# Quadcopter frame for technical colleges

**Who and why**
- A regional education authority buys by tender for its colleges. Students build, fly, crash and repair these aircraft.
- We supply the bare frame: no motors, propellers, boards or battery.
- 2,000 frames a year.

**Flight**
- 450 mm between diagonally opposite rotor axes; 254 mm propellers, tips at least 25 mm apart.
- Up to 10 N of thrust per motor; hover at 5,500 to 6,500 rpm.
- Frame mass 460 g; take-off mass 1.6 kg.
- 400 g of payload, with 100 mm of free height under the battery's support.

**Ground**
- Set down at 3 g, level or on one side first.
- Stands on a 20° slope. Motor mounting faces at least 195 mm up, clear of long grass.
- Stored without propellers in a 360 x 450 x 300 mm compartment.
- Outdoors, dry, 0 to 40 °C.

**Must accept**
- Motors with M3 holes on a 16 x 19 mm cross, 19 mm circle or 16 mm square, or M2 on a 12 mm square. The shaft end needs a space 7 mm across and 3.5 mm deep under the base.
- A 36 mm flight controller, on 30.5 mm (M3) or 20 mm (M2) squares, and a second board on 30.5 mm.
- Battery 130 x 40 x 25 mm, 310 g.
- Receiver and satellite antenna on top, on at least 80 x 60 mm, not screened from sky or horizon.

**Repair**
- A motor, a broken arm or the flight controller is changed with hex keys alone. Changing the controller must not disturb the rotors' alignment.

**Maker**
- A medium-sized workshop with machining, routing, sheet metal, moulding, printing and bonding, and the usual coaters and suppliers of tube, sheet and fasteners.

# The design

**What the aircraft asks of the frame**

Two load cases matter. In flight each motor pulls up with 10 N. On landing, 1.6 kg at 3 g is 1.6 x 9.81 x 3 = 47 N, so I take 48 N: 24 N a side when level, all of it on one side when not. The battery and payload hang 0.71 kg, or 7 N, on their support.

**Placing four rotors in the compartment**

A square X puts the rotors 318 mm apart both ways. With its arms at 45° and the motor mounts I want, it would be 364 mm long, and the compartment has 360. I stretch the X sideways: the rotor axes lie at 51° from the nose line, at x = ±141.6 and y = ±174.9 mm. Both diagonals stay 450 mm. The tips clear by 350 - 254 = 96 mm across and 283 - 254 = 29 mm lengthwise. The frame measures 324 x 397 x 231 mm.

The arms run at 60° and do not aim at the centre. That leaves 108 mm between the inner ends of front and rear arms, against 66 mm for radial arms of the same length, and gives boards and wires more room.

**Arms on edge**

Three arms compete: a flat strip, a round tube and a plate on edge. A strip 24 mm wide and 8 mm thick has an upright second moment of 24.1 x 8³/12 = 1,030 mm⁴. A 16 x 14 mm tube has 1,330 mm⁴, and needs clamps that also stop it turning. An 8 mm arm on edge, 24.1 mm deep and hollowed, has (8 x 24.1³ - 5.2 x 19³)/12 = 6,360 mm⁴. I take the arm on edge.

It is made of two 4 mm layers, each with three pockets 2.6 mm deep in its inner face. Bonded with epoxy, they close to a box that is stiff in twist. The pockets take about 16 cm³, or 25 g, out of each arm. Two M3 cross screws and lock nuts hold the layers together as well.

The arm steps up by 28 mm on its way out. Level arms would put the motor faces at 188 mm, below the 195 asked; with the step they stand at 216. Legs 8 mm longer would also have done, but with more leverage on the plate that holds them.

**Holding an arm without a screw through it**

Each arm stands between two centre plates, with a 16 mm tab above and below in a slot of each plate. Thrust gives 10 N x 154 mm = 1.54 N m at the root. Over the 25.7 mm between the plates' middles that is 60 N of push and pull, which the tabs pass on. Two posts flank each root and draw the plates together. The posts are 24 mm long and the arm is 24.1 mm deep, so the plates grip it.

The slots are 0.04 mm larger than the tabs, with faces held to ±0.02. Their corners are relieved into the ends, so that the flanks bear over their full length. At nominal play a rotor can still shift by 0.04/16 x 154 = ±0.4 mm if the grip slips.

At the tip, two equal motor plates close on the arm in the same way, with two small tabs each and four posts. Radial slots take every motor pattern, the M2 one with washers. Motor screws go in from between the plates, and the key comes up through the lower plate's slots. On the 16 mm circle a 5.5 mm head comes within 2.9 mm of the arm's mid-plane, so the arm is recessed there to 2 mm a side. A motor can be changed with its mount closed.

**Legs, and the plate that carries them**

Upright legs from the same sockets would stand 84 mm apart. For a 20° slope the centre of mass would then have to lie below 42/tan 20° = 115 mm, lower than the battery. Leaning the legs out by 25° sets the skids 223 mm apart. Even with the centre of mass as high as the upper plate, at 187 mm, the frame tips only at about 30°.

The lean bends the lower plate. On a level landing 24 N acts 91 mm outboard of the socket flange's inner edge, which gives 2.2 N m. If the 40 mm beside the flange carried it alone, a 1.52 mm sheet would see 2,190/(40 x 1.52²/6) = 142 MPa. Phenolic laminate does not bear that. Aluminium 7075-T6 yields at about 500 MPa, and a landing on one skid doubles the figure to 284. Phenolic 3.3 mm thick would bring that case down to 60 MPa, but would weigh slightly more. The lower plate is therefore 7075, anodised.

The leg tubes, 16 x 14 mm, see 48 N x sin 25° x 136 mm / 166 mm³ = 17 MPa at the socket's mouth. If the load falls on the skid's end, 48 N x cos 25° x 145 mm = 6.3 N m bends them the other way as well, 41 MPa in all, and phenolic tube still serves. The 10 x 8 mm skids are worse off: 48 N on one end gives 48 x 121.5/58 = 101 MPa at the tee, so they are bought carbon tube. That load also twists the leg with 48 x 0.145 x sin 25° = 2.9 N m. I don't leave that to clamp friction: keys in socket and tee engage slots across the tube's ends.

**Materials and making**

The upper plate, deck, tray, controller plate and motor plates are phenolic laminate. It is light, and it does not screen the antennas. Carbon laminate is stiffer but conducts, so of the sheet pieces only the arms have it. In phenolic their upright mode would lie near 98 Hz, and hover runs at 92 to 108 Hz. The carbon is laid up to be three to five times as stiff along the arm as phenolic and no stiffer, or the sideways mode would climb toward the same band. This adds about 15 g and comes at some cost to the antennas, though the arms end 13 mm below the deck's top. Aluminium arms would weigh 1.7 times as much. All flat pieces are routed from sheet, which suits 2,000 sets and the close slots. Inside corners are rounded for the cutter.

The socket and tee combine angled seats, keys, slits and nut pockets, and 4,000 of each are needed a year. They are injection moulded in PA6-GF30, with drafted seats except for the bands that grip. Posts, screws, nuts, inserts, skids, foam sleeves and end caps are bought.

**Boards, battery and wires**

The flight controller sits on its own plate, in a window of the upper plate, on four posts from the lower plate. The 30.5 mm pattern is repeated in the lower plate for the second board. Between the plates the controller posts leave only 36 mm. A wider board goes under the lower plate, where 15 mm remains above the battery.

The deck, 99 x 70 mm, stands on 40 mm posts. The tray hangs on four more such posts, with 57.6 mm between them for the 40 mm battery and slots for its straps. Phase wires run along the arms and enter between the plates; the battery lead rises through the lower plate's windows.

**Assembly and repair**

The shop bonds the arms and melts the inserts into the sockets. Posts and sockets go onto the lower plate while its top is open. Then come the arms, the upper plate, the controller plate, the deck, the legs and last the tray. A broken arm comes out after eight screws, all outside the deck's outline. The controller needs the deck off and four more screws. A socket is slower, because its screws lie under the upper plate.

**Check against the brief**

- Rotor axes 450 mm apart, tips 29 mm apart at the closest, 25 asked: met.
- Frame mass 460 g: missed. Arms 149, centre and controller plates 102, deck and tray 30, motor plates 21, landing gear 128, posts and screws 111: about 541 g, to be weighed. So 81 g must be found in the landing gear and the posts and screws, 239 g together, at some cost in landing strength, but not below the 3 g asked. What they can't give up is a question to the buyer.
- Take-off mass 1.6 kg: to be tested. It leaves 1,600 - 541 - 710 = 349 g for motors, propellers and electronics, whose masses must be added up against it before release.
- Thrust of 10 N: met for strength, with about 3 MPa in the arm.
- Hover: met on paper at the rotors' own 92 to 108 Hz, to be tested, and the main weak spot. The carbon arms raise the upright mode from an estimated 98 Hz to between 98 x √3 = 170 and 98 x √5 = 219 Hz, and the sideways one from about 35 Hz to between 35 x √3 = 61 and 35 x √5 = 78 Hz. A tap test with the motors on must show the first above 108 and the second below 92. Two-bladed propellers also pulse twice a turn, at 183 to 217 Hz, and the upright mode may lie there; that stays open until the test. The lay-up must first come down to about twice phenolic's stiffness: 98 x √2 = 139 Hz lies clear of both bands.
- Landing at 3 g: met on paper for the lower plate and tubes, level and on one side; the moulded pieces need a drop test. On one skid end alone I estimate 320 MPa in the lower plate, also to be tested.
- Free height of 100 mm: met, 117 under the tray's screw heads.
- Payload of 400 g: met on paper. With the battery it puts 3 x 7 = 21 N on the tray at 3 g, and (21 x 96/4)/(63 x 1.6²/6) = 19 MPa.
- Slope of 20°: met, about 30°.
- Motor faces at 195 mm: met, 216.
- Compartment: met, 324 x 397 x 231 mm in 360 x 450 x 300.
- Motor patterns, flight controller, battery and antenna area: met, with slots 8 to 11.3 mm from the axis, holes on 30.5 and 20 mm squares, 57.6 x 35.5 mm under the socket flanges for the battery's 40 x 25, and a 99 x 70 deck for 80 x 60, above the rest of the frame. Shaft end: met, 8 mm across and 2.5 + 1.5 = 4 mm deep for 7 and 3.5. Second board: met, with the limit on width above.
- Outdoor use: met by the materials, dry as stated; all of them bear 0 to 40 °C.
- Repair with hex keys: met. The controller's posts don't hold the arms, so the rotors stay aligned.

**What comes next**

The model that follows doesn't have the weight saving or the softer lay-up yet, and that holds up its release.

design.py (build123d, millimetres) builds the pieces and their assembly, and ends with product, the parts list, where each made piece names the folder of its shop programs. Its other words: bodies: what moves as one, the first standing still; joins: how the copies of a body hold; joints: a tree, each at 0 in the pose drawn; order: each copy with the way it comes from, and how far; carries: the load of its use; yearly: how many are made in a year; spec: the ratings, loads, sizes and flows of such a product; tolerances: datums, sizes and fits that matter, by piece.

FILE: design.py
"""Quadcopter frame kit: four stepped arms on edge between two plates, a deck, a battery tray and two skid legs."""
from math import cos, hypot, radians, sin, tan

from build123d import *


# Layout: +X is the nose. The kit has no drives and no joint that moves. The buyer fits a motor and a 254 mm propeller
# on each of the four upright rotor axes; diagonal rotors turn alike.
WHEELBASE = 450
MOTOR_BEARING = 51  # of a rotor axis from the centre, against X
ARM_ANGLE = 60  # of an arm, against X
MOTOR_X = WHEELBASE / 2 * cos(radians(MOTOR_BEARING))
MOTOR_Y = WHEELBASE / 2 * sin(radians(MOTOR_BEARING))

# Holes and corners
M3, M25 = 3, 2.5
M3_CLEAR, M25_CLEAR, M2_CLEAR = 3.2, 2.8, 2.2
LOCK_NUTS = {M25: (5, 2, 1.5), M3: (5.5, 2.4, 1.6)}  # across the flats, height of the hexagon and of the nylon's collar
CORNER_R = 1.3  # least inside radius of outlines and windows
TAB_PLAY = 0.04  # of a tab in its slot, along and across
FIT_BAND = 0.02  # plus or minus, on the faces of tabs and slots and on the edges that the plates grip
RELIEF_R = 0.9  # at the corners of a tab's slot

# Posts: catalogue standoffs, tapped M3 at both ends
SHORT_POST_D, SHORT_POST_L = 5, 24
LONG_POST_D, LONG_POST_L, WAIST_D, POST_END_L, WAIST_TAPER = 6.35, 40, 4.8, 9, 1.5
KNURL_PITCH, KNURL_DEPTH = 1.5, 0.25
TAP_DRILL, TAP_DEPTH, DRILL_DEPTH, DRILL_ANGLE, POST_EDGE = 2.5, 8, 10, 118, 0.25
# The arm is deeper than the short posts are long, so that the plates grip it. They are drawn before their screws close the gap
NIP = 0.05  # at each end

# Arm: lengths run along it from the rotor axis, heights from its root's lower edge
LAYER_T = 4
ARM_T = 2 * LAYER_T
ARM_DEPTH, ARM_RISE = SHORT_POST_L + 2 * NIP, 28
ARM_ROOT, ARM_TIP = -168, 13
STEP_START, STEP_RUN = -133, 40  # of the upper edge; the lower edge steps one depth further out
STEP_R = (STEP_RUN**2 + ARM_RISE**2) / (4 * ARM_RISE)
ROOT_TAB_AT, ROOT_TAB_L = -154, 16
TIP_TAB_L, TIP_TAB_H, TAB_LEAD = 3, 1.7, 0.3  # one on each side of the rotor axis
TIP_TAB_AT = ARM_TIP - TIP_TAB_L / 2
SHAFT_NOTCH = 1.5  # under the motor plate's opening: 4 of room for the motor's shaft end and clip
HEAD_ROOM, HEAD_ROOM_DEPTH, HEAD_ROOM_R = (19, 9), 2, 2.5  # in each side, for the motor's M3 screws (ISO 4762 or 7380, on washers) to run in and out
CROSS_SCREWS = [(-144, ARM_DEPTH / 2), (-55, ARM_RISE + ARM_DEPTH / 2)]
CROSS_SINK, CROSS_HEAD_D, CROSS_NUT_AF, CROSS_NUT_R = 2.5, 6, 5.7, 0.8  # seats for an ISO 4762 M3 head and an ISO 10511 nut
CORE_W, CORE_DEPTH, CORE_R, CORE_CLEAR, CORE_RIM = 19, 2.6, 6, 5, 3  # pockets in the inner faces; their distance from a screw and from an end

# Centre plates
PLATE_T = 1.6
LOWER_T = 1.52  # the nearest stock sheet for the lower plate
SIDE_Y, PAD_Y, PAD_X = 62, 64, 20
NOTCH_R = 3  # between an arm's lobe and the nose or tail
NOSE = [(88, 0, 6), (100, 16, 14), (94, 35, 12), (73, 35, NOTCH_R)]  # x, y, corner radius
SHOULDER = [(81, 49.5, 3), (66, 58.5, 5), (55, 48, 9), (42, SIDE_Y, 9), (PAD_X + 1, SIDE_Y, 2), (PAD_X - 1, PAD_Y, 2)]
TAIL_X, TAIL_R, TAIL_NOTCH = -42, 42.5, (-70, 29.5)
ROOT_POSTS = [(68, 26.5), (54.5, 40)]
STACK = 30.5  # flight controller and power board pattern, M3
MINI_STACK = 20  # flight controller pattern, M2
HATCH_POST = (20.5, 18)  # set out along X, so that the 30.5 pattern stays free
HATCH_L, HATCH_W, HATCH_GAP = 60, 50, 2
STRAP_W = 3.4
TAIL_SLOTS_X, TAIL_SLOT_L = (-59.5, -66.5), 34
TIE_SLOT_X, TIE_SLOT_Y, TIE_SLOT_L = -73.5, 11.5, 12
LEAD_WINDOW_X, LEAD_WINDOW = 48.5, (7, 38)
NOSE_HOLE_X, NOSE_HOLE_D = 73, 6
NOSE_PATTERN_X, NOSE_PATTERN = 71.5, 23.5
LEAF_AT, LEAF_L, LEAF_W, LEAF_TIP_R = (30.5, 42), 27, 12.5, 2.5
STAR_Y, STAR_R, STAR_SLOT, STAR_HOLE_D = 46.5, 14.5, (8.5, 3), 2.5
HUB_HOLE_D, PENTAGON_AT, PENTAGON_R = 10, 12.5, 5.3
CRESCENT_R, CRESCENT_W, CRESCENT_ARC = 28.5, 4.6, 52
SIDE_WINDOW_X, SIDE_WINDOW = 41, (6.5, 14)
BOARD_HOLES = (37.5, 17.5)
PLUG_HOLES = (43.5, 12)
GILLS, GILL, GILL_ANGLE = [(25 + 6.5 * k, 32.5 + 2.3 * k) for k in range(3)], (22, 4), -66
NOSE_SLOT_X, NOSE_SLOT_L, NOSE_SLOTS = 55.5, 13, [(0, 9), (11, STRAP_W), (-11, STRAP_W), (19, STRAP_W), (-19, STRAP_W)]  # y, width
LEG_HOLE_D = 15

# Controller plate, deck and tray
ROSE_HOLE_D = 11
HATCH_ROSE = (7.5, 17, 9.5)  # apex, base and half width of the four triangular windows
DECK_ROSE = (12, 23.5, 12.5)
DECK_L, DECK_W, DECK_R, DECK_POST = 99, 70, 4, (44, 29)
DECK_HOLES, DECK_HOLE_D = [(32.5, 27), (27.5, 21)], 2.5
TRAY_L, TRAY_W, TRAY_R, TRAY_POST = 106, 80, 6, (48, 32)
TRAY_SLOTS = [(0, 61), (23.5, 64), (-23.5, 64), (31.5, 64), (-31.5, 64)]  # y, length
TRAY_HOLES = [(38, 19), (38, 35.5)]
TRAY_TAIL_X, TRAY_TAIL_PITCH = -43.5, 16

# Motor plate
MOUNT_T = 2.5
MOUNT_POST = (17.5, 8.8)
MOUNT_EDGE = [(18.5, 0, 6), (23.5, 12.8, 4), (7, 12.8, 6), (0, 7.8, 6)]  # a quarter: x, y, corner radius
MOTOR_SLOT_R = (8, 11.3)  # motor patterns: M3 on a 16 x 19 cross, a 19 circle or a 16 square; M2 with washers on a 12 square
SHAFT_OPENING, SHAFT_OPENING_R = 8, 2.5  # for the motor's shaft end and clip
TAB_POCKET_DEPTH = TIP_TAB_H + 0.1
MOUNT_HOLE_X = 16

# Legs
LEG_LEAN = 25
LEG_D, LEG_L, SKID_D, SKID_L, TUBE_WALL = 16, 145, 10, 290, 1
DRAFT, SLIT_DRAFT, LEAD_IN, BLEND_R = 1.5, 0.6, 0.6, 1
SEAT_PLAY = 0.1  # of a 16 mm tube (+0/-0.1) at its seat's shoulder
GRIP_L = 8  # the band of a leg's seat that its clamp grips with, without draft
NUT_POCKET_AF, HEAD_POCKET_D = 5.15, 5.1  # for an M2.5 lock nut and an ISO 4762 head
CLAMP_GRIP = 3.5  # from a slit's middle to head and nut, so that an M2.5x12 stands three pitches out of its lock nut
KEYWAY, KEY = (4.8, 7.5), (4.5, 7)  # width and length of the slots across the leg's ends, and of the keys in its seats
KEY_ANGLE = 45  # about the leg, clear of the socket's rib and of the slits

# Leg socket
SOCKET_Y, SOCKET_PITCH = 42, 32
FLANGE_L, FLANGE_W, FLANGE_T, FLANGE_CORNER = 2 * PAD_X, 44, 4.5, 2.5
BARREL_AF, BARREL_L, BARREL_R = 24, 28, 3
SOCKET_SEAT = 6  # the tube's shoulder below the flange's face
RIB_T, RIB_END = 2.2, 19
GATE_LAND = 21  # from the leg's axis to a bevel on the flange's inner edge
RELIEF_AT, RELIEF_W, SLIT_W = 14.5, 1.6, 1.4  # the cuts that free the collar
LUG_AT, LUG_OUT, LUG_R, LUG_W = 22, 14.5, 4.4, 10
INSERT_D, INSERT_L = 3.5, 4  # the catalogue's hole for an M2.5 insert

# Tee
TEE_L, TEE_D, TEE_SLIT = 47, 14.6, 1.1
BEAD_X, BEAD_R, BEAD_D = 19.5, 1.8, 15.6
STEM_D, STEM_H = 20.6, 29
KEEL_R, KEEL_ANGLE = BEAD_D / 2, 10
BAND_D, BAND_AT = 21.6, (22, 27.5)
EAR_X, EAR_Y, EAR_R, EAR_H = 13.6, 24.5, 4.2, 5
MID_SCREW_Y, MID_GRIP = 8.7, 6.5
TEE_SCREWS = [(EAR_X, EAR_Y, CLAMP_GRIP), (-EAR_X, EAR_Y, CLAMP_GRIP), (0, MID_SCREW_Y, MID_GRIP)]  # x, y, half the grip
TEE_SEAT, TEE_CORE_Y, TEE_WEB = 13, 6.5, 6
SKID_LANDS, SKID_LAND_W = 4, 2.5  # ribs in the drafted seat, which grip the 10 mm skid from end to end

# Sleeves and caps: stock parts for 10 mm skids
SLEEVE_D, SLEEVE_L, SLEEVE_FROM, SLEEVE_EDGE = 23, 110, 25, 1
SLEEVE_LIP, SLEEVE_LIP_D = 0.5, 16  # the core stands out at each end
SLEEVE_BORE, CAP_BORE, CAP_END = 9, 9.4, 2  # before they are stretched onto the skid
GROOVES, GROOVE_PITCH, GROOVE_W, GROOVE_D = 5, 18.2, 4, 18
CAP_D, CAP_L, CAP_R, NIB_R, NIB_H = 12.6, 11, 3, 2, 1

# Heights above the floor
LEG_AXIS_L = SOCKET_SEAT + LEG_L + TEE_SEAT
SKID_Z = SLEEVE_D / 2
LOWER_Z = SKID_Z + LEG_AXIS_L * cos(radians(LEG_LEAN))
ARM_Z = LOWER_Z + LOWER_T
UPPER_Z = ARM_Z + ARM_DEPTH
DECK_Z = UPPER_Z + PLATE_T + LONG_POST_L
TRAY_Z = LOWER_Z - LONG_POST_L - PLATE_T

QUADRANTS = [(1, 1), (-1, 1), (-1, -1), (1, -1)]
ON_BASE = (Align.CENTER, Align.CENTER, Align.MIN)
UNDER_BASE = (Align.CENTER, Align.CENTER, Align.MAX)
# In the socket: Z runs down the leg, Y outward
LEG_PLANE = Plane((0, 0, 0), x_dir=(1, 0, 0), z_dir=(0, -sin(radians(LEG_LEAN)), -cos(radians(LEG_LEAN))))


def four(*points):
    """Each point with its mirror images about both axes."""
    return [(sx * x, sy * y) for x, y in points for sx, sy in QUADRANTS]


def arm_places():
    """The four rotor axes in plan, X pointing out along the arm."""
    angles = (ARM_ANGLE, 180 - ARM_ANGLE, 180 + ARM_ANGLE, -ARM_ANGLE)
    return [Pos(x, y) * Rot(0, 0, a) for (x, y), a in zip(four((MOTOR_X, MOTOR_Y)), angles)]


def rounded(corners):
    """A face through corners (x, y, radius)."""
    with BuildSketch() as shape:
        Polygon(*[c[:2] for c in corners], align=None)
        for x, y, radius in corners:
            if radius:
                fillet(shape.vertices().sort_by_distance((x, y, 0))[0], radius)
    return shape.sketch


def tab_slot(length):
    """The slot for a tab of the arm. Its corners are relieved into the ends, so that the flanks bear over their whole length."""
    long, wide = length + TAB_PLAY, ARM_T + TAB_PLAY
    with BuildSketch() as slot:
        Rectangle(long, wide)
        with GridLocations(long, wide - 2 * RELIEF_R, 2, 2):
            Circle(RELIEF_R)
    return slot.sketch


def rose(apex, base, half):
    """A round hole amid four triangular windows."""
    window = rounded([(apex, 0, CORNER_R), (base, -half, CORNER_R), (base, half, CORNER_R)])
    with BuildSketch() as windows:
        Circle(ROSE_HOLE_D / 2)
        with PolarLocations(0, 4):
            add(window)
    return windows.sketch


def centre_blank():
    """What both centre plates share: outline, arm slots, post holes, and the slots and holes of tail and nose."""
    side = NOSE + SHOULDER + [(-x, y, r) for x, y, r in reversed(SHOULDER)] + [(*TAIL_NOTCH, 0)]
    outline = rounded(side + [(x, -y, r) for x, y, r in reversed(side[1:])])
    slot = tab_slot(ROOT_TAB_L)
    with BuildSketch() as blank:
        add(outline)
        with Locations((TAIL_X, 0)):
            Circle(TAIL_R)
        fillet([blank.vertices().sort_by_distance((TAIL_NOTCH[0], s * TAIL_NOTCH[1], 0))[0] for s in (1, -1)], NOTCH_R)
        with Locations(*[place * Pos(ROOT_TAB_AT, 0) for place in arm_places()]):
            add(slot, mode=Mode.SUBTRACT)
        with Locations(*four(*ROOT_POSTS)):
            Circle(M3_CLEAR / 2, mode=Mode.SUBTRACT)
        with Locations(*[(x, 0) for x in TAIL_SLOTS_X]):
            RectangleRounded(STRAP_W, TAIL_SLOT_L, CORNER_R, mode=Mode.SUBTRACT)
        with Locations((TIE_SLOT_X, TIE_SLOT_Y), (TIE_SLOT_X, -TIE_SLOT_Y)):
            RectangleRounded(STRAP_W, TIE_SLOT_L, CORNER_R, mode=Mode.SUBTRACT)
        with Locations((NOSE_HOLE_X, 0)):
            Circle(NOSE_HOLE_D / 2, mode=Mode.SUBTRACT)
    return blank.sketch


def make_upper_plate():
    blank = centre_blank()
    with BuildSketch() as leaf:
        with BuildLine():
            for s in (1, -1):
                ThreePointArc((-LEAF_L / 2 - LEAF_TIP_R, 0), (0, s * LEAF_W / 2), (LEAF_L / 2 + LEAF_TIP_R, 0))
        make_face()
        fillet(leaf.vertices(), LEAF_TIP_R)
    with BuildPart() as plate:
        with BuildSketch():
            add(blank)
            RectangleRounded(HATCH_L, HATCH_W, HATCH_GAP + CORNER_R, mode=Mode.SUBTRACT)
            with GridLocations(2 * LEAD_WINDOW_X, 0, 2, 1):
                RectangleRounded(*LEAD_WINDOW, CORNER_R, mode=Mode.SUBTRACT)
            with Locations(*[Pos(x, y) * Rot(0, 0, -45 if x * y > 0 else 45) for x, y in four(LEAF_AT)]):
                add(leaf.sketch, mode=Mode.SUBTRACT)
            with GridLocations(0, 2 * STAR_Y, 1, 2):
                Circle(STAR_HOLE_D / 2, mode=Mode.SUBTRACT)
                with PolarLocations(STAR_R, 4, 45):
                    SlotOverall(*STAR_SLOT, mode=Mode.SUBTRACT)
            with Locations(*four(DECK_POST)):
                Circle(M3_CLEAR / 2, mode=Mode.SUBTRACT)
            with Locations((NOSE_PATTERN_X, 0)), GridLocations(NOSE_PATTERN, NOSE_PATTERN, 2, 2):
                Circle(M2_CLEAR / 2, mode=Mode.SUBTRACT)
        extrude(amount=PLATE_T)
    return plate.part


def make_lower_plate():
    blank = centre_blank()  # its tail and nose are like the upper plate's
    with BuildSketch() as pentagon:
        RegularPolygon(PENTAGON_R, 5, rotation=180)
        fillet(pentagon.vertices(), CORNER_R)
    crescent = SlotArc(CenterArc((0, 0), CRESCENT_R, -CRESCENT_ARC / 2, CRESCENT_ARC), CRESCENT_W)
    with BuildPart() as plate:
        with BuildSketch():
            add(blank)
            Circle(HUB_HOLE_D / 2, mode=Mode.SUBTRACT)
            with PolarLocations(PENTAGON_AT, 5, 90):
                add(pentagon.sketch, mode=Mode.SUBTRACT)
            with PolarLocations(0, 2):
                add(crescent, mode=Mode.SUBTRACT)
            with GridLocations(2 * SIDE_WINDOW_X, 0, 2, 1):
                RectangleRounded(*SIDE_WINDOW, CORNER_R, mode=Mode.SUBTRACT)
            with Locations(*[Pos(x, y) * Rot(0, 0, GILL_ANGLE if x * y > 0 else -GILL_ANGLE) for x, y in four(*GILLS)]):
                SlotOverall(*GILL, mode=Mode.SUBTRACT)
            for y, width in NOSE_SLOTS:
                with Locations((NOSE_SLOT_X, y)):
                    RectangleRounded(NOSE_SLOT_L, width, CORNER_R, mode=Mode.SUBTRACT)
            with Locations(*four((STACK / 2, STACK / 2), HATCH_POST, TRAY_POST, BOARD_HOLES)):
                Circle(M3_CLEAR / 2, mode=Mode.SUBTRACT)
            with Locations(PLUG_HOLES, (PLUG_HOLES[0], -PLUG_HOLES[1])):
                Circle(M2_CLEAR / 2, mode=Mode.SUBTRACT)
            with GridLocations(0, 2 * SOCKET_Y, 1, 2):
                Circle(LEG_HOLE_D / 2, mode=Mode.SUBTRACT)
                with GridLocations(SOCKET_PITCH, SOCKET_PITCH, 2, 2):
                    Circle(M25_CLEAR / 2, mode=Mode.SUBTRACT)
        extrude(amount=LOWER_T)
    return plate.part


def make_controller_plate():
    """Lies in the upper plate's window on four posts, and comes off without loosening the arms."""
    windows = rose(*HATCH_ROSE)
    with BuildPart() as plate:
        with BuildSketch():
            RectangleRounded(HATCH_L - 2 * HATCH_GAP, HATCH_W - 2 * HATCH_GAP, CORNER_R)
            add(windows, mode=Mode.SUBTRACT)
            with Locations(*four((STACK / 2, STACK / 2), HATCH_POST)):
                Circle(M3_CLEAR / 2, mode=Mode.SUBTRACT)
            with GridLocations(MINI_STACK, MINI_STACK, 2, 2):
                Circle(M2_CLEAR / 2, mode=Mode.SUBTRACT)
        extrude(amount=PLATE_T)
    return plate.part


def make_deck():
    windows = rose(*DECK_ROSE)
    with BuildPart() as deck:
        with BuildSketch():
            RectangleRounded(DECK_L, DECK_W, DECK_R)
            add(windows, mode=Mode.SUBTRACT)
            with Locations(*four(DECK_POST)):
                Circle(M3_CLEAR / 2, mode=Mode.SUBTRACT)
            with Locations(*four(*DECK_HOLES)):
                Circle(DECK_HOLE_D / 2, mode=Mode.SUBTRACT)
        extrude(amount=PLATE_T)
    return deck.part


def make_battery_tray():
    """Takes a 130 x 40 x 25 pack lengthwise between its posts, strapped through the slots."""
    with BuildPart() as tray:
        with BuildSketch():
            RectangleRounded(TRAY_L, TRAY_W, TRAY_R)
            for y, length in TRAY_SLOTS:
                with Locations((0, y)):
                    SlotOverall(length, STRAP_W, mode=Mode.SUBTRACT)
            with Locations(*four(TRAY_POST, *TRAY_HOLES)):
                Circle(M3_CLEAR / 2, mode=Mode.SUBTRACT)
            with Locations((TRAY_TAIL_X, 0)), GridLocations(0, TRAY_TAIL_PITCH, 1, 3):
                Circle(M3_CLEAR / 2, mode=Mode.SUBTRACT)
        extrude(amount=PLATE_T)
    return tray.part


def make_motor_plate():
    """Above and below the arm's tip, its two pockets on the arm's tabs. The lower one's slots let a key through to the motor screws."""
    half = MOUNT_EDGE + [(-x, y, r) for x, y, r in reversed(MOUNT_EDGE[:-1])]
    outline = rounded(half + [(x, -y, r) for x, y, r in reversed(half[1:-1])])
    slot = tab_slot(TIP_TAB_L)
    with BuildPart() as plate:
        with BuildSketch():
            add(outline)
            RectangleRounded(SHAFT_OPENING, SHAFT_OPENING, SHAFT_OPENING_R, mode=Mode.SUBTRACT)
            with PolarLocations(sum(MOTOR_SLOT_R) / 2, 4, 45):
                SlotCenterToCenter(MOTOR_SLOT_R[1] - MOTOR_SLOT_R[0], M3_CLEAR, mode=Mode.SUBTRACT)
            with Locations(*four(MOUNT_POST)):
                Circle(M3_CLEAR / 2, mode=Mode.SUBTRACT)
            with GridLocations(2 * MOUNT_HOLE_X, 0, 2, 1):
                Circle(M2_CLEAR / 2, mode=Mode.SUBTRACT)
        extrude(amount=MOUNT_T)
        with BuildSketch():
            with GridLocations(2 * TIP_TAB_AT, 0, 2, 1):
                add(slot)
        extrude(amount=TAB_POCKET_DEPTH, mode=Mode.SUBTRACT)
    return plate.part


def stepped_band(left, right, inset=0):
    """The arm's side between two stations, its upper and lower edge set in by inset."""
    edges = []
    with BuildSketch() as band:
        with BuildLine():
            for x, y, way in ((STEP_START + ARM_DEPTH, 0, 1), (STEP_START, ARM_DEPTH, -1)):
                foot, head = Vector(x, y + way * inset), Vector(x + STEP_RUN, y + ARM_RISE + way * inset)
                low, high = Vector(x, y + STEP_R), Vector(x + STEP_RUN, y + ARM_RISE - STEP_R)
                turn = low + (high - low).normalized() * (STEP_R - way * inset)
                edges.append(((left, foot.Y), (right, head.Y)))
                Line(edges[-1][0], foot)
                TangentArc(foot, turn, tangent=(1, 0))
                TangentArc(head, turn, tangent=(-1, 0))
                Line(head, edges[-1][1])
            for below, above in zip(*edges):
                Line(below, above)
        make_face()
    return band.sketch


def arm_outline():
    """The stepped side with tabs above and below, one at the root and two at the tip; a notch beside each tab lets the plate seat."""
    band = stepped_band(ARM_ROOT, ARM_TIP)
    tabs = [(ROOT_TAB_AT, 0, ROOT_TAB_L, PLATE_T)] + [(x, ARM_RISE, TIP_TAB_L, TIP_TAB_H) for x in (-TIP_TAB_AT, TIP_TAB_AT)]
    with BuildSketch() as outline:
        add(band)
        for x, y, length, height in tabs:
            middle = y + ARM_DEPTH / 2
            with Locations((x, middle)):
                Rectangle(length, ARM_DEPTH + 2 * height)
            with Locations(*[(x + dx, middle + dy) for dx, dy in four((length / 2 + CORNER_R, ARM_DEPTH / 2)) if x + dx < ARM_TIP]):
                Circle(CORNER_R, mode=Mode.SUBTRACT)
            tips = [(x + dx, middle + dy, 0) for dx, dy in four((length / 2, ARM_DEPTH / 2 + height))]
            chamfer([outline.vertices().sort_by_distance(tip)[0] for tip in tips], TAB_LEAD)
        with Locations((0, ARM_RISE + ARM_DEPTH)):
            RectangleRounded(SHAFT_OPENING, 2 * SHAFT_NOTCH, CORNER_R, mode=Mode.SUBTRACT)
    return outline.sketch


def arm_core():
    """The three pockets in a layer's inner face; bonded, the layers close them to a box that is stiff in twist."""
    (inner, low), (outer, high) = CROSS_SCREWS
    step = stepped_band(inner + CORE_CLEAR, outer - CORE_CLEAR, (ARM_DEPTH - CORE_W) / 2)
    with BuildSketch() as core:
        add(step)
        ends = core.vertices().group_by(Axis.X)
        fillet(ends[0] + ends[-1], CORE_R)
        for left, right, level in ((ARM_ROOT + CORE_RIM, inner - CORE_CLEAR, low), (outer + CORE_CLEAR, -HEAD_ROOM[0] / 2 - CORE_RIM, high)):
            with Locations(((left + right) / 2, level)):
                RectangleRounded(right - left, CORE_W, CORE_R)
    return core.sketch


def arm_layer(side, seat):
    """One layer, its inner face on Z = 0 and its outer face toward side, with the seat sunk at each cross screw."""
    outline, core, outer_face = arm_outline(), arm_core(), Plane.XY.offset(side * LAYER_T)
    with BuildPart() as layer:
        extrude(outline, amount=LAYER_T, dir=(0, 0, side))
        extrude(core, amount=CORE_DEPTH, dir=(0, 0, side), mode=Mode.SUBTRACT)
        with BuildSketch(outer_face):
            with Locations(*CROSS_SCREWS):
                add(seat)
        extrude(amount=CROSS_SINK, dir=(0, 0, -side), mode=Mode.SUBTRACT)
        with BuildSketch(outer_face):
            with Locations((0, ARM_RISE + ARM_DEPTH)):
                RectangleRounded(HEAD_ROOM[0], 2 * HEAD_ROOM[1], HEAD_ROOM_R)
        extrude(amount=HEAD_ROOM_DEPTH, dir=(0, 0, -side), mode=Mode.SUBTRACT)
        with Locations(*CROSS_SCREWS):
            Cylinder(M3_CLEAR / 2, ARM_T, mode=Mode.SUBTRACT)
    return layer.part


def make_right_arm_layer():
    return arm_layer(1, Circle(CROSS_HEAD_D / 2))


def make_left_arm_layer():
    with BuildSketch() as seat:
        RegularPolygon(CROSS_NUT_AF / 2, 6, major_radius=False)
        fillet(seat.vertices(), CROSS_NUT_R)
    return arm_layer(-1, seat.sketch)


def post(length, skin, bore):
    """A post from the half of its section that lies below the middle: skin and bore as (radius, height)."""
    mouth = [(M3 / 2, TAP_DEPTH), (M3 / 2, POST_EDGE), (M3 / 2 + POST_EDGE, 0)]
    with BuildPart() as turned:
        with BuildSketch(Plane.XZ):
            half = bore + [(TAP_DRILL / 2, TAP_DEPTH)] + mouth + skin
            Polygon(*half, *[(r, length - z) for r, z in reversed(half) if z < length / 2], align=None)
        revolve(axis=Axis.Z)
    return turned.part


def knurled(r, length):
    """A post's skin from its end over a length, the knurl drawn as rings."""
    rings = [KNURL_PITCH * k for k in range(1, round(length / KNURL_PITCH))]
    notch = [(r, -KNURL_DEPTH), (r - KNURL_DEPTH, 0), (r, KNURL_DEPTH)]
    return [(r - POST_EDGE, 0), (r, POST_EDGE), *[(x, z + dz) for z in rings for x, dz in notch]]


def make_knurled_post():
    """Knurled from end to end. It stands between the centre plates, between the motor plates and under the controller plate."""
    r, middle = SHORT_POST_D / 2, SHORT_POST_L / 2
    return post(SHORT_POST_L, knurled(r, middle) + [(r, middle - KNURL_DEPTH), (r - KNURL_DEPTH, middle)], [])


def make_waisted_post():
    """Knurled on both collars. It carries the deck and the tray."""
    r, point = LONG_POST_D / 2, TAP_DRILL / 2 / tan(radians(DRILL_ANGLE / 2))
    skin = knurled(r, POST_END_L) + [(r, POST_END_L), (WAIST_D / 2, POST_END_L + WAIST_TAPER)]
    return post(LONG_POST_L, skin, [(0, DRILL_DEPTH + point), (TAP_DRILL / 2, DRILL_DEPTH)])


def leg_seat(shoulder, mouth):
    """The room for the leg's end, along Z: drafted but for the clamp's grip, with a lead-in at its mouth, and two keys on its shoulder that keep the skid straight."""
    r, (width, length), slope = (LEG_D + SEAT_PLAY) / 2, KEY, tan(radians(SLIT_DRAFT))
    taper, bore = length * slope, LEG_D / 2 - TUBE_WALL
    flank = [(width / 2, shoulder, 0), (width / 2 - taper, shoulder + length, 0.45 * width)]
    key = rounded(flank + [(-x, z, radius) for x, z, radius in reversed(flank)])
    with BuildPart() as seat:
        with BuildSketch(Plane.XZ):
            grip = [(r + taper, shoulder + length + z) for z in (0, GRIP_L)]
            lip = r + (mouth - LEAD_IN - GRIP_L - shoulder) * slope
            Polygon((0, shoulder), (r, shoulder), *grip, (lip, mouth - LEAD_IN), (lip + LEAD_IN, mouth), (0, mouth), align=None)
        revolve(axis=Axis.Z)
        with BuildSketch(Plane.XZ):
            add(key)
        extrude(amount=LEG_D, both=True, mode=Mode.SUBTRACT)
        with Locations((0, 0, shoulder)):
            Cone(bore, bore + 2 * taper, 2 * length, align=ON_BASE)
    return seat.part


def socket_bore():
    """The leg's seat, the way through the flange and the collar's slit, along Z."""
    r, taper = LEG_D / 2, (BARREL_L - RELIEF_AT) * tan(radians(SLIT_DRAFT))
    seat = leg_seat(SOCKET_SEAT, BARREL_L)
    with BuildPart() as bore:
        with BuildSketch(Plane.XZ):
            Polygon((0, -r), (r - TUBE_WALL - 0.3, -r), (r - TUBE_WALL, SOCKET_SEAT), (0, SOCKET_SEAT), align=None)
        revolve(axis=Axis.Z)
        add(seat, rotation=(0, 0, KEY_ANGLE))
        with BuildSketch(Plane.XZ):
            Polygon((-SLIT_W / 2, RELIEF_AT), (SLIT_W / 2, RELIEF_AT), (SLIT_W / 2 + taper, BARREL_L), (-SLIT_W / 2 - taper, BARREL_L), align=None)
        extrude(amount=LUG_OUT + 2 * LUG_R)
    return bore.part


def socket_moulding():
    """Flange face on Z = 0, the leg leaning toward -Y. It is parted on X = 0, and its outer faces are drafted from there."""
    slope, flat, half = tan(radians(DRAFT)), BARREL_AF / 2, BARREL_AF / 2 * tan(radians(22.5))
    side = [(0, flat, 0), (half, flat - half * slope, BARREL_R), (flat, half, BARREL_R)]
    side += [(x, -y, r) for x, y, r in reversed(side)]
    octagon = rounded(side + [(-x, y, r) for x, y, r in reversed(side[1:-1])])
    x, y = FLANGE_L / 2, FLANGE_W / 2
    edge = [(0, y), (x - FLANGE_CORNER, y - x * slope), (x, y - x * slope - FLANGE_CORNER)]
    edge += [(u, -v) for u, v in reversed(edge)]
    across = Plane(LEG_PLANE.origin, x_dir=LEG_PLANE.y_dir, z_dir=(1, 0, 0))  # X outward, Y down the leg
    bore = LEG_PLANE * socket_bore()
    with BuildPart() as socket:
        with BuildSketch():
            Polygon(*edge, *[(-u, v) for u, v in reversed(edge[1:-1])], align=None)
        extrude(amount=FLANGE_T, dir=(0, 0, -1))
        with BuildSketch(Plane.XZ):
            Polygon((-x, 0), (-x, x * slope / 2 - FLANGE_T), (0, -FLANGE_T), (x, x * slope / 2 - FLANGE_T), (x, 0), align=None)
        extrude(amount=y, both=True, mode=Mode.INTERSECT)
        with BuildSketch(LEG_PLANE.offset(BARREL_L)):
            add(octagon)
        extrude(amount=BARREL_L + flat, dir=-LEG_PLANE.z_dir)
        split(bisect_by=Plane.XY, keep=Keep.BOTTOM)
        split(bisect_by=Plane.YZ)
        underside = socket.faces().filter_by(lambda face: face.normal_at().Z < -0.99)[0]
        fillet(underside.edges().filter_by(lambda e: e.center().X > 0.1 and e.center().length < flat + FLANGE_T + BLEND_R), BLEND_R)
        mirror(about=Plane.YZ)
        with BuildSketch(Plane.YZ):
            foot = LEG_PLANE.from_local_coords((0, flat - 0.5, RIB_END))
            Polygon((1 - y, -1), (foot.Y, foot.Z), (-flat, -1), align=None)
        extrude(amount=RIB_T / 2, both=True)
        with BuildSketch(across):
            with Locations((-(LUG_OUT + LEG_D / 2) / 2, LUG_AT)):
                SlotCenterToCenter(LUG_OUT - LEG_D / 2, 2 * LUG_R)
        extrude(amount=LUG_W / 2, both=True, taper=DRAFT)
        with BuildSketch(across):
            with Locations((-flat - 0.5, RELIEF_AT)):
                Rectangle(BARREL_AF, RELIEF_W)
        extrude(amount=flat + 1, both=True, taper=-1, mode=Mode.SUBTRACT)
        with BuildSketch(LEG_PLANE):
            Polygon((0, -GATE_LAND), (x, x * slope - GATE_LAND), (x, -FLANGE_W), (-x, -FLANGE_W), (-x, x * slope - GATE_LAND), align=None)
        extrude(amount=BARREL_L, both=True, mode=Mode.SUBTRACT)
        add(bore, mode=Mode.SUBTRACT)
        with Locations(across * Pos(-LUG_OUT, LUG_AT)):
            Cylinder(M25_CLEAR / 2, LUG_W, mode=Mode.SUBTRACT)
        with BuildSketch(across.offset(-LUG_W / 2)):
            with Locations((-LUG_OUT, LUG_AT)):
                RegularPolygon(NUT_POCKET_AF / 2, 6, major_radius=False, rotation=30)
        extrude(amount=LUG_W / 2 - CLAMP_GRIP, mode=Mode.SUBTRACT)
        with Locations(across * Pos(-LUG_OUT, LUG_AT, LUG_W / 2)):
            Hole(HEAD_POCKET_D / 2, LUG_W / 2 - CLAMP_GRIP)
    return socket.part


def make_leg_socket():
    """The moulding, drilled for four heat-set inserts."""
    moulding = socket_moulding()
    with BuildPart() as socket:
        add(moulding)
        with GridLocations(SOCKET_PITCH, SOCKET_PITCH, 2, 2):
            Hole(INSERT_D / 2, FLANGE_T)
    return socket.part


def tee_bore():
    """The leg's seat, two cores beside the middle screw, and the slit down to the skid."""
    r, slope, taper = LEG_D / 2, tan(radians(DRAFT)), STEM_H * tan(radians(SLIT_DRAFT))
    seat = leg_seat(TEE_SEAT, STEM_H)
    with BuildPart() as bore:
        with BuildSketch():
            Polygon((0, TEE_CORE_Y), (r - TUBE_WALL - 0.2, TEE_CORE_Y), (r - TUBE_WALL, TEE_SEAT), (0, TEE_SEAT), align=None)
        revolve(axis=Axis.Y)
        with BuildSketch():
            web = TEE_WEB / 2
            Polygon((-web, TEE_SEAT), (-web - TEE_SEAT * slope, 0), (web + TEE_SEAT * slope, 0), (web, TEE_SEAT), align=None)
        extrude(amount=r, both=True, mode=Mode.SUBTRACT)
        add(seat, rotation=(-90, 0, -KEY_ANGLE))
        with BuildSketch(Plane.YZ):
            Polygon((0, -TEE_SLIT / 2), (STEM_H, -TEE_SLIT / 2 - taper), (STEM_H, TEE_SLIT / 2 + taper), (0, TEE_SLIT / 2), align=None)
        extrude(amount=TEE_L / 2, both=True)
    return bore.part


def skid_bore():
    """The skid's seat through the tee: drafted from the middle, with straight lands that grip and a lead-in at each end."""
    r, root, end = SKID_D / 2, (SKID_D + SEAT_PLAY) / 2, TEE_L / 2
    mouth = root + end * tan(radians(SLIT_DRAFT))
    with BuildPart() as bore:
        with BuildSketch():
            Polygon((end, 0), (end, mouth), (0, root), (-end, mouth), (-end, 0), align=None)
        revolve(axis=Axis.X)
        with BuildSketch(Plane.YZ):
            with PolarLocations(r, SKID_LANDS, 45):
                Rectangle(SKID_LAND_W, SKID_LAND_W)
        extrude(amount=end, both=True, mode=Mode.SUBTRACT)
        with BuildSketch():
            half = [(end, 0), (end, r + LEAD_IN), (end - LEAD_IN, r)]
            Polygon(*half, *[(-x, y) for x, y in reversed(half)], align=None)
        revolve(axis=Axis.X)
    return bore.part


def tee_body():
    """The tee before its bores: screw heads sink into +Z, nuts into -Z."""
    r = TEE_D / 2
    with BuildPart() as body:
        with BuildSketch():
            Polygon((0, -STEM_D), (STEM_D / 2, -STEM_D), (STEM_D / 2, BAND_AT[0] - 0.5), (BAND_D / 2, BAND_AT[0]), (BAND_D / 2, BAND_AT[1]),
                    (STEM_D / 2, STEM_H), (0, STEM_H), align=None)
        revolve(axis=Axis.Y)
        with BuildSketch(Plane.YZ):  # the stem flattens toward the skid and wraps round it
            with BuildLine():
                wrap = CenterArc((0, 0), KEEL_R, 90 + KEEL_ANGLE, 180 - 2 * KEEL_ANGLE)
                flanks = [PolarLine(wrap @ end, 2 * STEM_H, angle) for end, angle in ((0, KEEL_ANGLE), (1, -KEEL_ANGLE))]
                Line(flanks[0] @ 1, flanks[1] @ 1)
            make_face()
        extrude(amount=STEM_D, both=True, mode=Mode.INTERSECT)
        with BuildSketch():
            Rectangle(TEE_L, r, align=(Align.CENTER, Align.MIN))
            with Locations((0, BEAD_D / 2 - BEAD_R)), GridLocations(2 * BEAD_X, 0, 2, 1):
                Circle(BEAD_R)
        revolve(axis=Axis.X)
        on_cross_tube = body.edges().filter_by(lambda e: abs(hypot(e.center().Y, e.center().Z) - r) < 0.01)
        fillet(on_cross_tube.filter_by(lambda e: abs(e.center().X) < STEM_D / 2 + 0.01), BLEND_R)
        with BuildSketch():
            with Locations((0, EAR_Y)):
                Rectangle(2 * EAR_X, 2 * EAR_R - 1.5)
        extrude(amount=CLAMP_GRIP - 0.2, both=True, taper=DRAFT)
        with BuildSketch():
            with Locations((EAR_X, EAR_Y), (-EAR_X, EAR_Y)):
                Circle(EAR_R)
        extrude(amount=EAR_H, both=True, taper=DRAFT)
        for x, y, grip in TEE_SCREWS:
            with BuildSketch(Plane.XY.offset(grip)):
                with Locations((x, y)):
                    Circle(HEAD_POCKET_D / 2)
            extrude(amount=STEM_D / 2, taper=-1, mode=Mode.SUBTRACT)
            with BuildSketch(Plane((x, y, -grip), x_dir=(1, 0, 0), z_dir=(0, 0, -1))):
                RegularPolygon(NUT_POCKET_AF / 2, 6, major_radius=False, rotation=30)
            extrude(amount=STEM_D / 2, taper=-1, mode=Mode.SUBTRACT)
            with Locations((x, y)):
                Cylinder(M25_CLEAR / 2, STEM_D, mode=Mode.SUBTRACT)
    return body.part


def make_tee():
    """X along the skid, Y up the leg. It is slit from the top into the skid's seat: the ears squeeze the leg, the middle screw the skid."""
    body, leg, skid = tee_body(), tee_bore(), skid_bore()
    with BuildPart() as tee:
        add(body)
        add(leg, mode=Mode.SUBTRACT)
        add(skid, mode=Mode.SUBTRACT)
    return tee.part


def tube(diameter, length):
    with BuildPart() as cut:
        Cylinder(diameter / 2, length, align=ON_BASE)
        Cylinder(diameter / 2 - TUBE_WALL, length, align=ON_BASE, mode=Mode.SUBTRACT)
    return cut.part


def make_leg_tube():
    """Slotted across both ends for the keys of socket and tee."""
    blank, (width, length) = tube(LEG_D, LEG_L), KEYWAY
    with BuildPart() as leg:
        add(blank)
        with BuildSketch(Plane.XZ):
            with Locations((0, 0), (0, LEG_L)):
                SlotOverall(2 * length, width, rotation=90)
        extrude(amount=LEG_D, both=True, mode=Mode.SUBTRACT)
    return leg.part


def make_skid_tube():
    return tube(SKID_D, SKID_L)


def make_foam_sleeve():
    """Stretched onto the skid. The grooves go through the black skin into the red core."""
    with BuildPart() as sleeve:
        with BuildSketch(Plane.XZ) as section:
            end = [(SLEEVE_BORE / 2, 0), (SLEEVE_LIP_D / 2, 0), (SLEEVE_LIP_D / 2, SLEEVE_LIP), (SLEEVE_D / 2, SLEEVE_LIP)]
            Polygon(*end, *[(r, SLEEVE_L - z) for r, z in reversed(end)], align=None)
            with Locations((SLEEVE_D / 2, SLEEVE_L / 2)), GridLocations(0, GROOVE_PITCH, 1, GROOVES):
                Rectangle(SLEEVE_D - GROOVE_D, GROOVE_W, mode=Mode.SUBTRACT)
            fillet(section.vertices().group_by(Axis.X)[-1], SLEEVE_EDGE)
        revolve(axis=Axis.Z)
    return sleeve.part


def make_skid_cap():
    """Stretched over the skid's end; the mouth is on Z = 0."""
    r = CAP_D / 2
    with BuildPart() as cap:
        with BuildSketch(Plane.XZ) as section:
            Polygon((CAP_BORE / 2, 0), (r, 0), (r - CAP_L * tan(radians(1)), CAP_L), (0, CAP_L), (0, CAP_L - CAP_END), (CAP_BORE / 2, CAP_L - CAP_END), align=None)
            fillet(section.vertices().sort_by_distance((r, CAP_L, 0))[0], CAP_R)
        revolve(axis=Axis.Z)
        with Locations((0, 0, CAP_L + NIB_H - NIB_R)):
            Sphere(NIB_R, arc_size1=0, align=None)
    return cap.part


def screw(d, length, head, key):
    """Head on Z = 0, given as its half section; key: across the flats of its socket."""
    top = head.bounding_box().max.Y
    with BuildPart() as bought:
        with BuildSketch(Plane.XZ):
            add(head)
            Polygon((0, 0), (0, -length), (0.38 * d, -length), (d / 2, 0.12 * d - length), (d / 2, 0), align=None)
        revolve(axis=Axis.Z)
        with BuildSketch(Plane.XY.offset(top)):
            RegularPolygon(key / 2, 6, major_radius=False)
        extrude(amount=-0.6 * top, mode=Mode.SUBTRACT)
    return bought.part


def make_button_screw():
    """ISO 7380 M3x8."""
    with BuildSketch() as head:
        with BuildLine():
            Polyline((1.2, 1.65), (0, 1.65), (0, 0), (2.85, 0), (2.85, 0.3))
            RadiusArc((2.85, 0.3), (1.2, 1.65), -3)
        make_face()
    return screw(M3, 8, head.sketch, 2)


def make_cap_screw(d, length):
    """ISO 4762, M2.5 or M3."""
    r, key = {M25: (2.25, 2), M3: (2.75, 2.5)}[d]
    return screw(d, length, Polygon((0, 0), (r, 0), (r, 0.9 * d), (r - 0.1 * d, d), (0, d), align=None), key)


def make_lock_nut(d):
    """ISO 10511 M3, or the trade's M2.5 of the same form."""
    flats, height, collar = LOCK_NUTS[d]
    with BuildPart() as nut:
        with BuildSketch():
            RegularPolygon(flats / 2, 6, major_radius=False)
        extrude(amount=height)
        with Locations((0, 0, height)):
            Cone(0.47 * flats, 0.4 * flats, collar, align=ON_BASE)
        Cylinder(d / 2, height + collar, align=ON_BASE, mode=Mode.SUBTRACT)
    return nut.part


def make_insert():
    """Brass heat-set insert M2.5x4, drawn at the size of its hole without its knurl."""
    with BuildPart() as insert:
        Cylinder(INSERT_D / 2, INSERT_L, align=UNDER_BASE)
        Cylinder(M25 / 2, INSERT_L, align=UNDER_BASE, mode=Mode.SUBTRACT)
    return insert.part


# Places of the copies
FLIP = Rot(180, 0, 0)
ARMS = [Pos(0, 0, ARM_Z) * place * Rot(90, 0, 0) for place in arm_places()]
MOUNTS = [Pos(0, 0, ARM_Z + ARM_RISE) * place for place in arm_places()]
MOUNT_POSTS = [mount * Pos(x, y) for mount in MOUNTS for x, y in four(MOUNT_POST)]
BODY_POSTS = [Pos(x, y, ARM_Z) for x, y in four(*ROOT_POSTS)]
HATCH_POSTS = [Pos(x, y, ARM_Z) for x, y in four(HATCH_POST)]
DECK_POSTS = [Pos(x, y, UPPER_Z + PLATE_T) for x, y in four(DECK_POST)]
TRAY_POSTS = [Pos(x, y, TRAY_Z + PLATE_T) for x, y in four(TRAY_POST)]
CROSSINGS = [arm * Pos(x, y) for arm in ARMS for x, y in CROSS_SCREWS]
SOCKETS = [Rot(0, 0, a) * Pos(0, -SOCKET_Y, LOWER_Z) for a in (0, 180)]
SOCKET_HOLES = [socket * Pos(x, y) for socket in SOCKETS for x, y in four((SOCKET_PITCH / 2, SOCKET_PITCH / 2))]
LEGS = [socket * LEG_PLANE.location for socket in SOCKETS]
LUGS = [leg * Pos(0, -LUG_OUT, LUG_AT) * Rot(0, 90, 0) for leg in LEGS]
TEES = [leg * Pos(0, 0, LEG_AXIS_L) * Rot(-90, 0, 0) for leg in LEGS]
SKID_ENDS = [tee * Rot(0, a, 0) for tee in TEES for a in (90, -90)]


def copies(name, first, last=None):
    return [f"{name}-{k}" for k in range(first, (last or first) + 1)]


def way(place, direction):
    """A direction of a placed copy, in the product's frame."""
    return [round(v, 4) for v in (place * Pos(*direction)).position - place.position]


def put(names, direction=None, travel=15):
    return {"put": names, "from": direction, "travel": travel} if direction else {"put": names}


UP, DOWN = [0, 0, 1], [0, 0, -1]
FRAME_SCREW, SOCKET_SCREW = "Frame screw, thread lock", "Socket screw, thread lock"


def arm_steps(k):
    """Arm k with its motor mount, built aside."""
    right, left = way(ARMS[k - 1], (0, 0, 1)), way(ARMS[k - 1], (0, 0, -1))
    return [{"group": f"lower mount {k}", "steps": [
                put(copies("Motor plate", k)),
                put(copies("Knurled post", 4 * k - 3, 4 * k), UP),
                put(copies(FRAME_SCREW, 4 * k - 3, 4 * k), DOWN)]},
            {"group": f"arm {k}", "steps": [
                put(copies("Left arm layer", k)),
                put(copies("Right arm layer", k), right),
                put(copies("Lock nut", 2 * k - 1, 2 * k), left),
                put(copies("Cross screw", 2 * k - 1, 2 * k), right),
                put([f"@lower mount {k}"], DOWN, 40),
                put(copies("Motor plate", k + 4), UP),
                put(copies(FRAME_SCREW, 4 * k + 13, 4 * k + 16), UP)]}]


def leg_steps(k):
    """Socket k with its inserts, and leg k with its skid, built aside."""
    out, back = way(TEES[k - 1], (0, 0, 1)), way(TEES[k - 1], (0, 0, -1))
    ends = [(n, way(SKID_ENDS[n - 1], (0, 0, 1))) for n in (2 * k - 1, 2 * k)]
    return [{"group": f"socket {k}", "steps": [
                put(copies("Leg socket", k)),
                put(copies("Insert", 4 * k - 3, 4 * k), UP)]},
            {"group": f"leg {k}", "steps": [
                put(copies("Tee", k)),
                put(copies("Skid tube", k), ends[0][1], SKID_L / 2 + TEE_L),
                put(copies("Leg tube", k), way(TEES[k - 1], (0, 1, 0)), 25),
                put(copies("Clamp nut", 3 * k - 2, 3 * k), back),
                put(copies("Clamp screw", 2 * k - 1, 2 * k) + copies("Tee screw", k), out, 25),
                *[put(copies("Foam sleeve", n), along, SKID_L / 2) for n, along in ends],
                *[put(copies("Skid cap", n), along) for n, along in ends]]}]

if __name__ == "__main__":
    motor_plate, knurled_post, waisted_post = make_motor_plate(), make_knurled_post(), make_waisted_post()
    right_layer, left_layer = make_right_arm_layer(), make_left_arm_layer()
    socket, tee_piece = make_leg_socket(), make_tee()
    leg_tube, skid_tube, sleeve, cap = make_leg_tube(), make_skid_tube(), make_foam_sleeve(), make_skid_cap()
    button, cross_screw, lock_nut = make_button_screw(), make_cap_screw(M3, 8), make_lock_nut(M3)
    socket_screw, clamp_screw, tee_screw = (make_cap_screw(M25, length) for length in (6, 12, 18))
    nut, insert = make_lock_nut(M25), make_insert()
    assembly = Compound(children=[
        Pos(0, 0, LOWER_Z) * make_lower_plate(),  # Lower plate-1
        Pos(0, 0, UPPER_Z) * make_upper_plate(),  # Upper plate-1
        Pos(0, 0, ARM_Z + SHORT_POST_L) * make_controller_plate(),  # Controller plate-1
        Pos(0, 0, DECK_Z) * make_deck(),  # Deck-1
        Pos(0, 0, TRAY_Z) * make_battery_tray(),  # Battery tray-1
        *[arm * right_layer for arm in ARMS],  # Right arm layer
        *[arm * left_layer for arm in ARMS],  # Left arm layer
        *[place * Pos(0, 0, LAYER_T - CROSS_SINK) * cross_screw for place in CROSSINGS],  # Cross screw
        *[place * FLIP * Pos(0, 0, LAYER_T - CROSS_SINK) * lock_nut for place in CROSSINGS],  # Lock nut
        *[mount * side * motor_plate for side in (FLIP, Pos(0, 0, ARM_DEPTH)) for mount in MOUNTS],  # Motor plate
        *[place * Pos(0, 0, NIP) * knurled_post for place in MOUNT_POSTS + BODY_POSTS],  # Knurled post
        *[place * knurled_post for place in HATCH_POSTS],  # Knurled post
        *[place * waisted_post for place in DECK_POSTS + TRAY_POSTS],  # Waisted post
        *[place * Pos(0, 0, -MOUNT_T) * FLIP * button for place in MOUNT_POSTS],  # Frame screw, thread lock
        *[place * Pos(0, 0, ARM_DEPTH + MOUNT_T) * button for place in MOUNT_POSTS],  # Frame screw, thread lock
        *[place * Pos(0, 0, -LOWER_T) * FLIP * button for place in BODY_POSTS + HATCH_POSTS],  # Frame screw, thread lock
        *[place * Pos(0, 0, -PLATE_T) * FLIP * button for place in DECK_POSTS + TRAY_POSTS],  # Frame screw, thread lock
        *[place * Pos(0, 0, ARM_DEPTH + PLATE_T) * button for place in BODY_POSTS],  # Frame screw, thread lock
        *[place * Pos(0, 0, SHORT_POST_L + PLATE_T) * button for place in HATCH_POSTS],  # Frame screw, thread lock
        *[place * Pos(0, 0, LONG_POST_L + PLATE_T) * button for place in DECK_POSTS],  # Frame screw, thread lock
        *[place * Pos(0, 0, LONG_POST_L + LOWER_T) * button for place in TRAY_POSTS],  # Frame screw, thread lock
        *[place * socket for place in SOCKETS],  # Leg socket
        *[place * insert for place in SOCKET_HOLES],  # Insert
        *[place * Pos(0, 0, LOWER_T) * socket_screw for place in SOCKET_HOLES],  # Socket screw, thread lock
        *[leg * Pos(0, 0, SOCKET_SEAT) * Rot(0, 0, KEY_ANGLE) * leg_tube for leg in LEGS],  # Leg tube
        *[tee * tee_piece for tee in TEES],  # Tee
        *[tee * Pos(x, y, grip) * clamp_screw for tee in TEES for x, y, grip in TEE_SCREWS[:2]],  # Clamp screw
        *[lug * Pos(0, 0, CLAMP_GRIP) * clamp_screw for lug in LUGS],  # Clamp screw
        *[tee * Pos(*TEE_SCREWS[2]) * tee_screw for tee in TEES],  # Tee screw
        *[tee * Pos(x, y, -grip) * FLIP * Rot(0, 0, 30) * nut for tee in TEES for x, y, grip in TEE_SCREWS],  # Clamp nut
        *[lug * Pos(0, 0, -CLAMP_GRIP) * FLIP * nut for lug in LUGS],  # Clamp nut
        *[tee * Rot(0, 90, 0) * Pos(0, 0, -SKID_L / 2) * skid_tube for tee in TEES],  # Skid tube
        *[end * Pos(0, 0, SLEEVE_FROM) * sleeve for end in SKID_ENDS],  # Foam sleeve
        *[end * Pos(0, 0, SKID_L / 2 + CAP_END - CAP_L) * cap for end in SKID_ENDS],  # Skid cap
    ])

PHENOLIC = {"material": "phenolic laminate", "finish": "#323234 plastic"}
CARBON = {"material": "carbon fibre", "finish": "#323234 plastic"}  # sheet for the arms, three to five times as stiff along them as phenolic, no stiffer
ALLOY = {"material": "aluminium 7075-T6", "finish": "#323234 anodised"}
NYLON = {"material": "PA6-GF30", "finish": "#2e3138 plastic"}
BRIGHT = {"finish": "stainless steel"}


def standoff(name, length):
    """A bought post, tapped at both ends."""
    ends = ((0, TAP_DEPTH), (length, length - TAP_DEPTH))
    return {"bought": f"{name} aluminium standoff M3, {length} +-0.05 long", "material": "aluminium 6061-T6", "finish": "black anodised",
            "threads": [{"male": False, "d": M3, "pitch": 0.5, "from": [0, 0, a], "to": [0, 0, b]} for a, b in ends]}


def slot_bands(places, length, z):
    """Flanks and ends of the slots for an arm's tabs, in a plate's coordinates."""
    sides = [(s * (length + TAB_PLAY) / 2, 0) for s in (1, -1)] + [(0, s * (ARM_T + TAB_PLAY) / 2) for s in (1, -1)]
    return {"features": [{"at": [round(v, 3) for v in (place * Pos(x, y, z)).position], "place": FIT_BAND} for place in places for x, y in sides]}


def layer_bands(side):
    """An arm layer's thickness and root tab, which fit the slots, and its depth at root and tip, which the plates grip."""
    z, root, tip = side * (LAYER_T - HEAD_ROOM_DEPTH) / 2, ARM_ROOT + CORE_RIM / 2, -TIP_TAB_AT / 2
    faces = [(root, ARM_DEPTH / 2, side * LAYER_T), (root, ARM_DEPTH, z), (tip, ARM_RISE, z), (tip, ARM_RISE + ARM_DEPTH, z),
             *[(ROOT_TAB_AT + s * ROOT_TAB_L / 2, -PLATE_T / 2, z) for s in (1, -1)]]
    return {"datums": [[root, ARM_DEPTH / 2, 0], [root, 0, z]], "features": [{"at": list(at), "place": FIT_BAND} for at in faces]}


ROOT_SLOTS = [place * Pos(ROOT_TAB_AT, 0) for place in arm_places()]
product = {
    "name": "Carbon fibre quadcopter frame",
    "yearly": 2000,
    "pieces": {
        "Lower plate": {"folder": "lower_plate", **ALLOY},
        "Upper plate": {"folder": "upper_plate", **PHENOLIC},
        "Controller plate": {"folder": "controller_plate", **PHENOLIC},
        "Deck": {"folder": "deck", **PHENOLIC},
        "Battery tray": {"folder": "battery_tray", **PHENOLIC},
        "Right arm layer": {"folder": "right_arm_layer", **CARBON},
        "Left arm layer": {"folder": "left_arm_layer", **CARBON},
        "Motor plate": {"folder": "motor_plate", **PHENOLIC},
        "Leg tube": {"folder": "leg_tube", **PHENOLIC},
        "Leg socket": {"folder": "leg_socket", **NYLON},
        "Tee": {"folder": "tee", **NYLON},
        "Skid tube": {"bought": f"roll-wrapped carbon fibre tube {SKID_D} x {SKID_D - 2 * TUBE_WALL}, {SKID_L} long", "material": "carbon fibre", "finish": CARBON["finish"], "grams": 12.7},
        "Knurled post": standoff("knurled", SHORT_POST_L),
        "Waisted post": standoff("stepped", LONG_POST_L),
        "Foam sleeve": {"bought": f"grooved foam sleeve for {SKID_D} mm skids, {SLEEVE_D} x {SLEEVE_L}", "material": "foam", "finish": "black foam", "inside": "#c8283c foam"},
        "Skid cap": {"bought": f"soft end cap for {SKID_D} mm tube", "material": "TPE", "finish": "black plastic"},
        FRAME_SCREW: {"bought": "ISO7380 M3x8", "finish": "blackened steel"},
        "Cross screw": {"bought": "ISO4762 M3x8", **BRIGHT},
        "Lock nut": {"bought": "ISO10511 M3", **BRIGHT},
        SOCKET_SCREW: {"bought": "ISO4762 M2.5x6", **BRIGHT},
        "Clamp screw": {"bought": "ISO4762 M2.5x12", **BRIGHT},
        "Tee screw": {"bought": "ISO4762 M2.5x18", **BRIGHT},
        "Clamp nut": {"bought": "nylon-insert lock nut M2.5, 3.5 high", "material": "stainless steel 304", **BRIGHT,
                      "threads": [{"male": False, "d": M25, "pitch": 0.45, "from": [0, 0, 0], "to": [0, 0, sum(LOCK_NUTS[M25][1:])]}]},
        "Insert": {"bought": "INSERT M2.5x4"},
    },
    "bodies": {"frame": []},
    "joins": [
        *[[f"Right arm layer-{k}", f"Left arm layer-{k}", "glue"] for k in (1, 2, 3, 4)],  # epoxy on the rims, cured with the tabs in a gauge slot
        *[[f"Insert-{n}", f"Leg socket-{(n + 3) // 4}", "press"] for n in range(1, 9)],  # melted in
        *[[f"Leg tube-{k}", f"Leg socket-{k}", "clamp"] for k in (1, 2)],  # keys take the leg's twist, here and in the tee
        *[[f"{held} tube-{k}", f"Tee-{k}", "clamp"] for k in (1, 2) for held in ("Leg", "Skid")],
        *[[f"{soft}-{n}", f"Skid tube-{(n + 1) // 2}", "press"] for soft in ("Foam sleeve", "Skid cap") for n in range(1, 5)],  # stretched on
    ],
    "joints": [],
    "order": [
        *[step for k in (1, 2, 3, 4) for step in arm_steps(k)],
        *[step for k in (1, 2) for step in leg_steps(k)],
        {"group": "upper plate", "steps": [
            put(["Upper plate-1"]),
            put(copies("Waisted post", 1, 4), UP),
            put(copies(FRAME_SCREW, 45, 48), DOWN)]},
        put(["Lower plate-1"]),
        put(copies("Knurled post", 17, 28), UP),
        put(copies(FRAME_SCREW, 33, 44), DOWN),
        put(copies("Waisted post", 5, 8), DOWN),
        put(copies(FRAME_SCREW, 69, 72), UP),
        *[put([f"@socket {k}"], DOWN, 50) for k in (1, 2)],
        put(copies(SOCKET_SCREW, 1, 8), UP, 30),
        *[put([f"@arm {k}"], UP, 30) for k in (1, 2, 3, 4)],
        put(["@upper plate"], UP, 60),
        put(copies(FRAME_SCREW, 53, 60), UP),
        put(["Controller plate-1"], UP, 50),
        put(copies(FRAME_SCREW, 61, 64), UP, 50),
        put(["Deck-1"], UP),
        put(copies(FRAME_SCREW, 65, 68), UP),
        *[put([f"@leg {k}"], way(LEGS[k - 1], (0, 0, 1)), 40) for k in (1, 2)],
        *[put(copies("Clamp nut", k + 6), way(LUGS[k - 1], (0, 0, -1))) for k in (1, 2)],
        *[put(copies("Clamp screw", k + 4), way(LUGS[k - 1], (0, 0, 1))) for k in (1, 2)],
        put(["Battery tray-1"], DOWN),
        put(copies(FRAME_SCREW, 49, 52), DOWN),
    ],
    "tolerances": {
        "Lower plate": slot_bands(ROOT_SLOTS, ROOT_TAB_L, LOWER_T / 2),
        "Upper plate": slot_bands(ROOT_SLOTS, ROOT_TAB_L, PLATE_T / 2),
        "Motor plate": slot_bands([Pos(x, 0) for x in (-TIP_TAB_AT, TIP_TAB_AT)], TIP_TAB_L, TAB_POCKET_DEPTH / 2),
        "Right arm layer": layer_bands(1),
        "Left arm layer": layer_bands(-1),
    },
    "carries": [{"on": ["Battery tray-1"], "newtons": 7}],  # a 310 g battery and 400 g of payload
    "spec": {
        "grams": 460,
        "loads": [*[{"on": f"Motor plate-{k}", "newtons": 10, "way": UP} for k in (5, 6)],
                  {"on": "Lower plate-1", "newtons": 48, "way": DOWN}],  # 1.6 kg set down at 3 g
        "mates": [["Controller plate-1", f"holes {STACK}"], ["Controller plate-1", f"holes {MINI_STACK}"], ["Lower plate-1", f"holes {STACK}"]],
    },
}
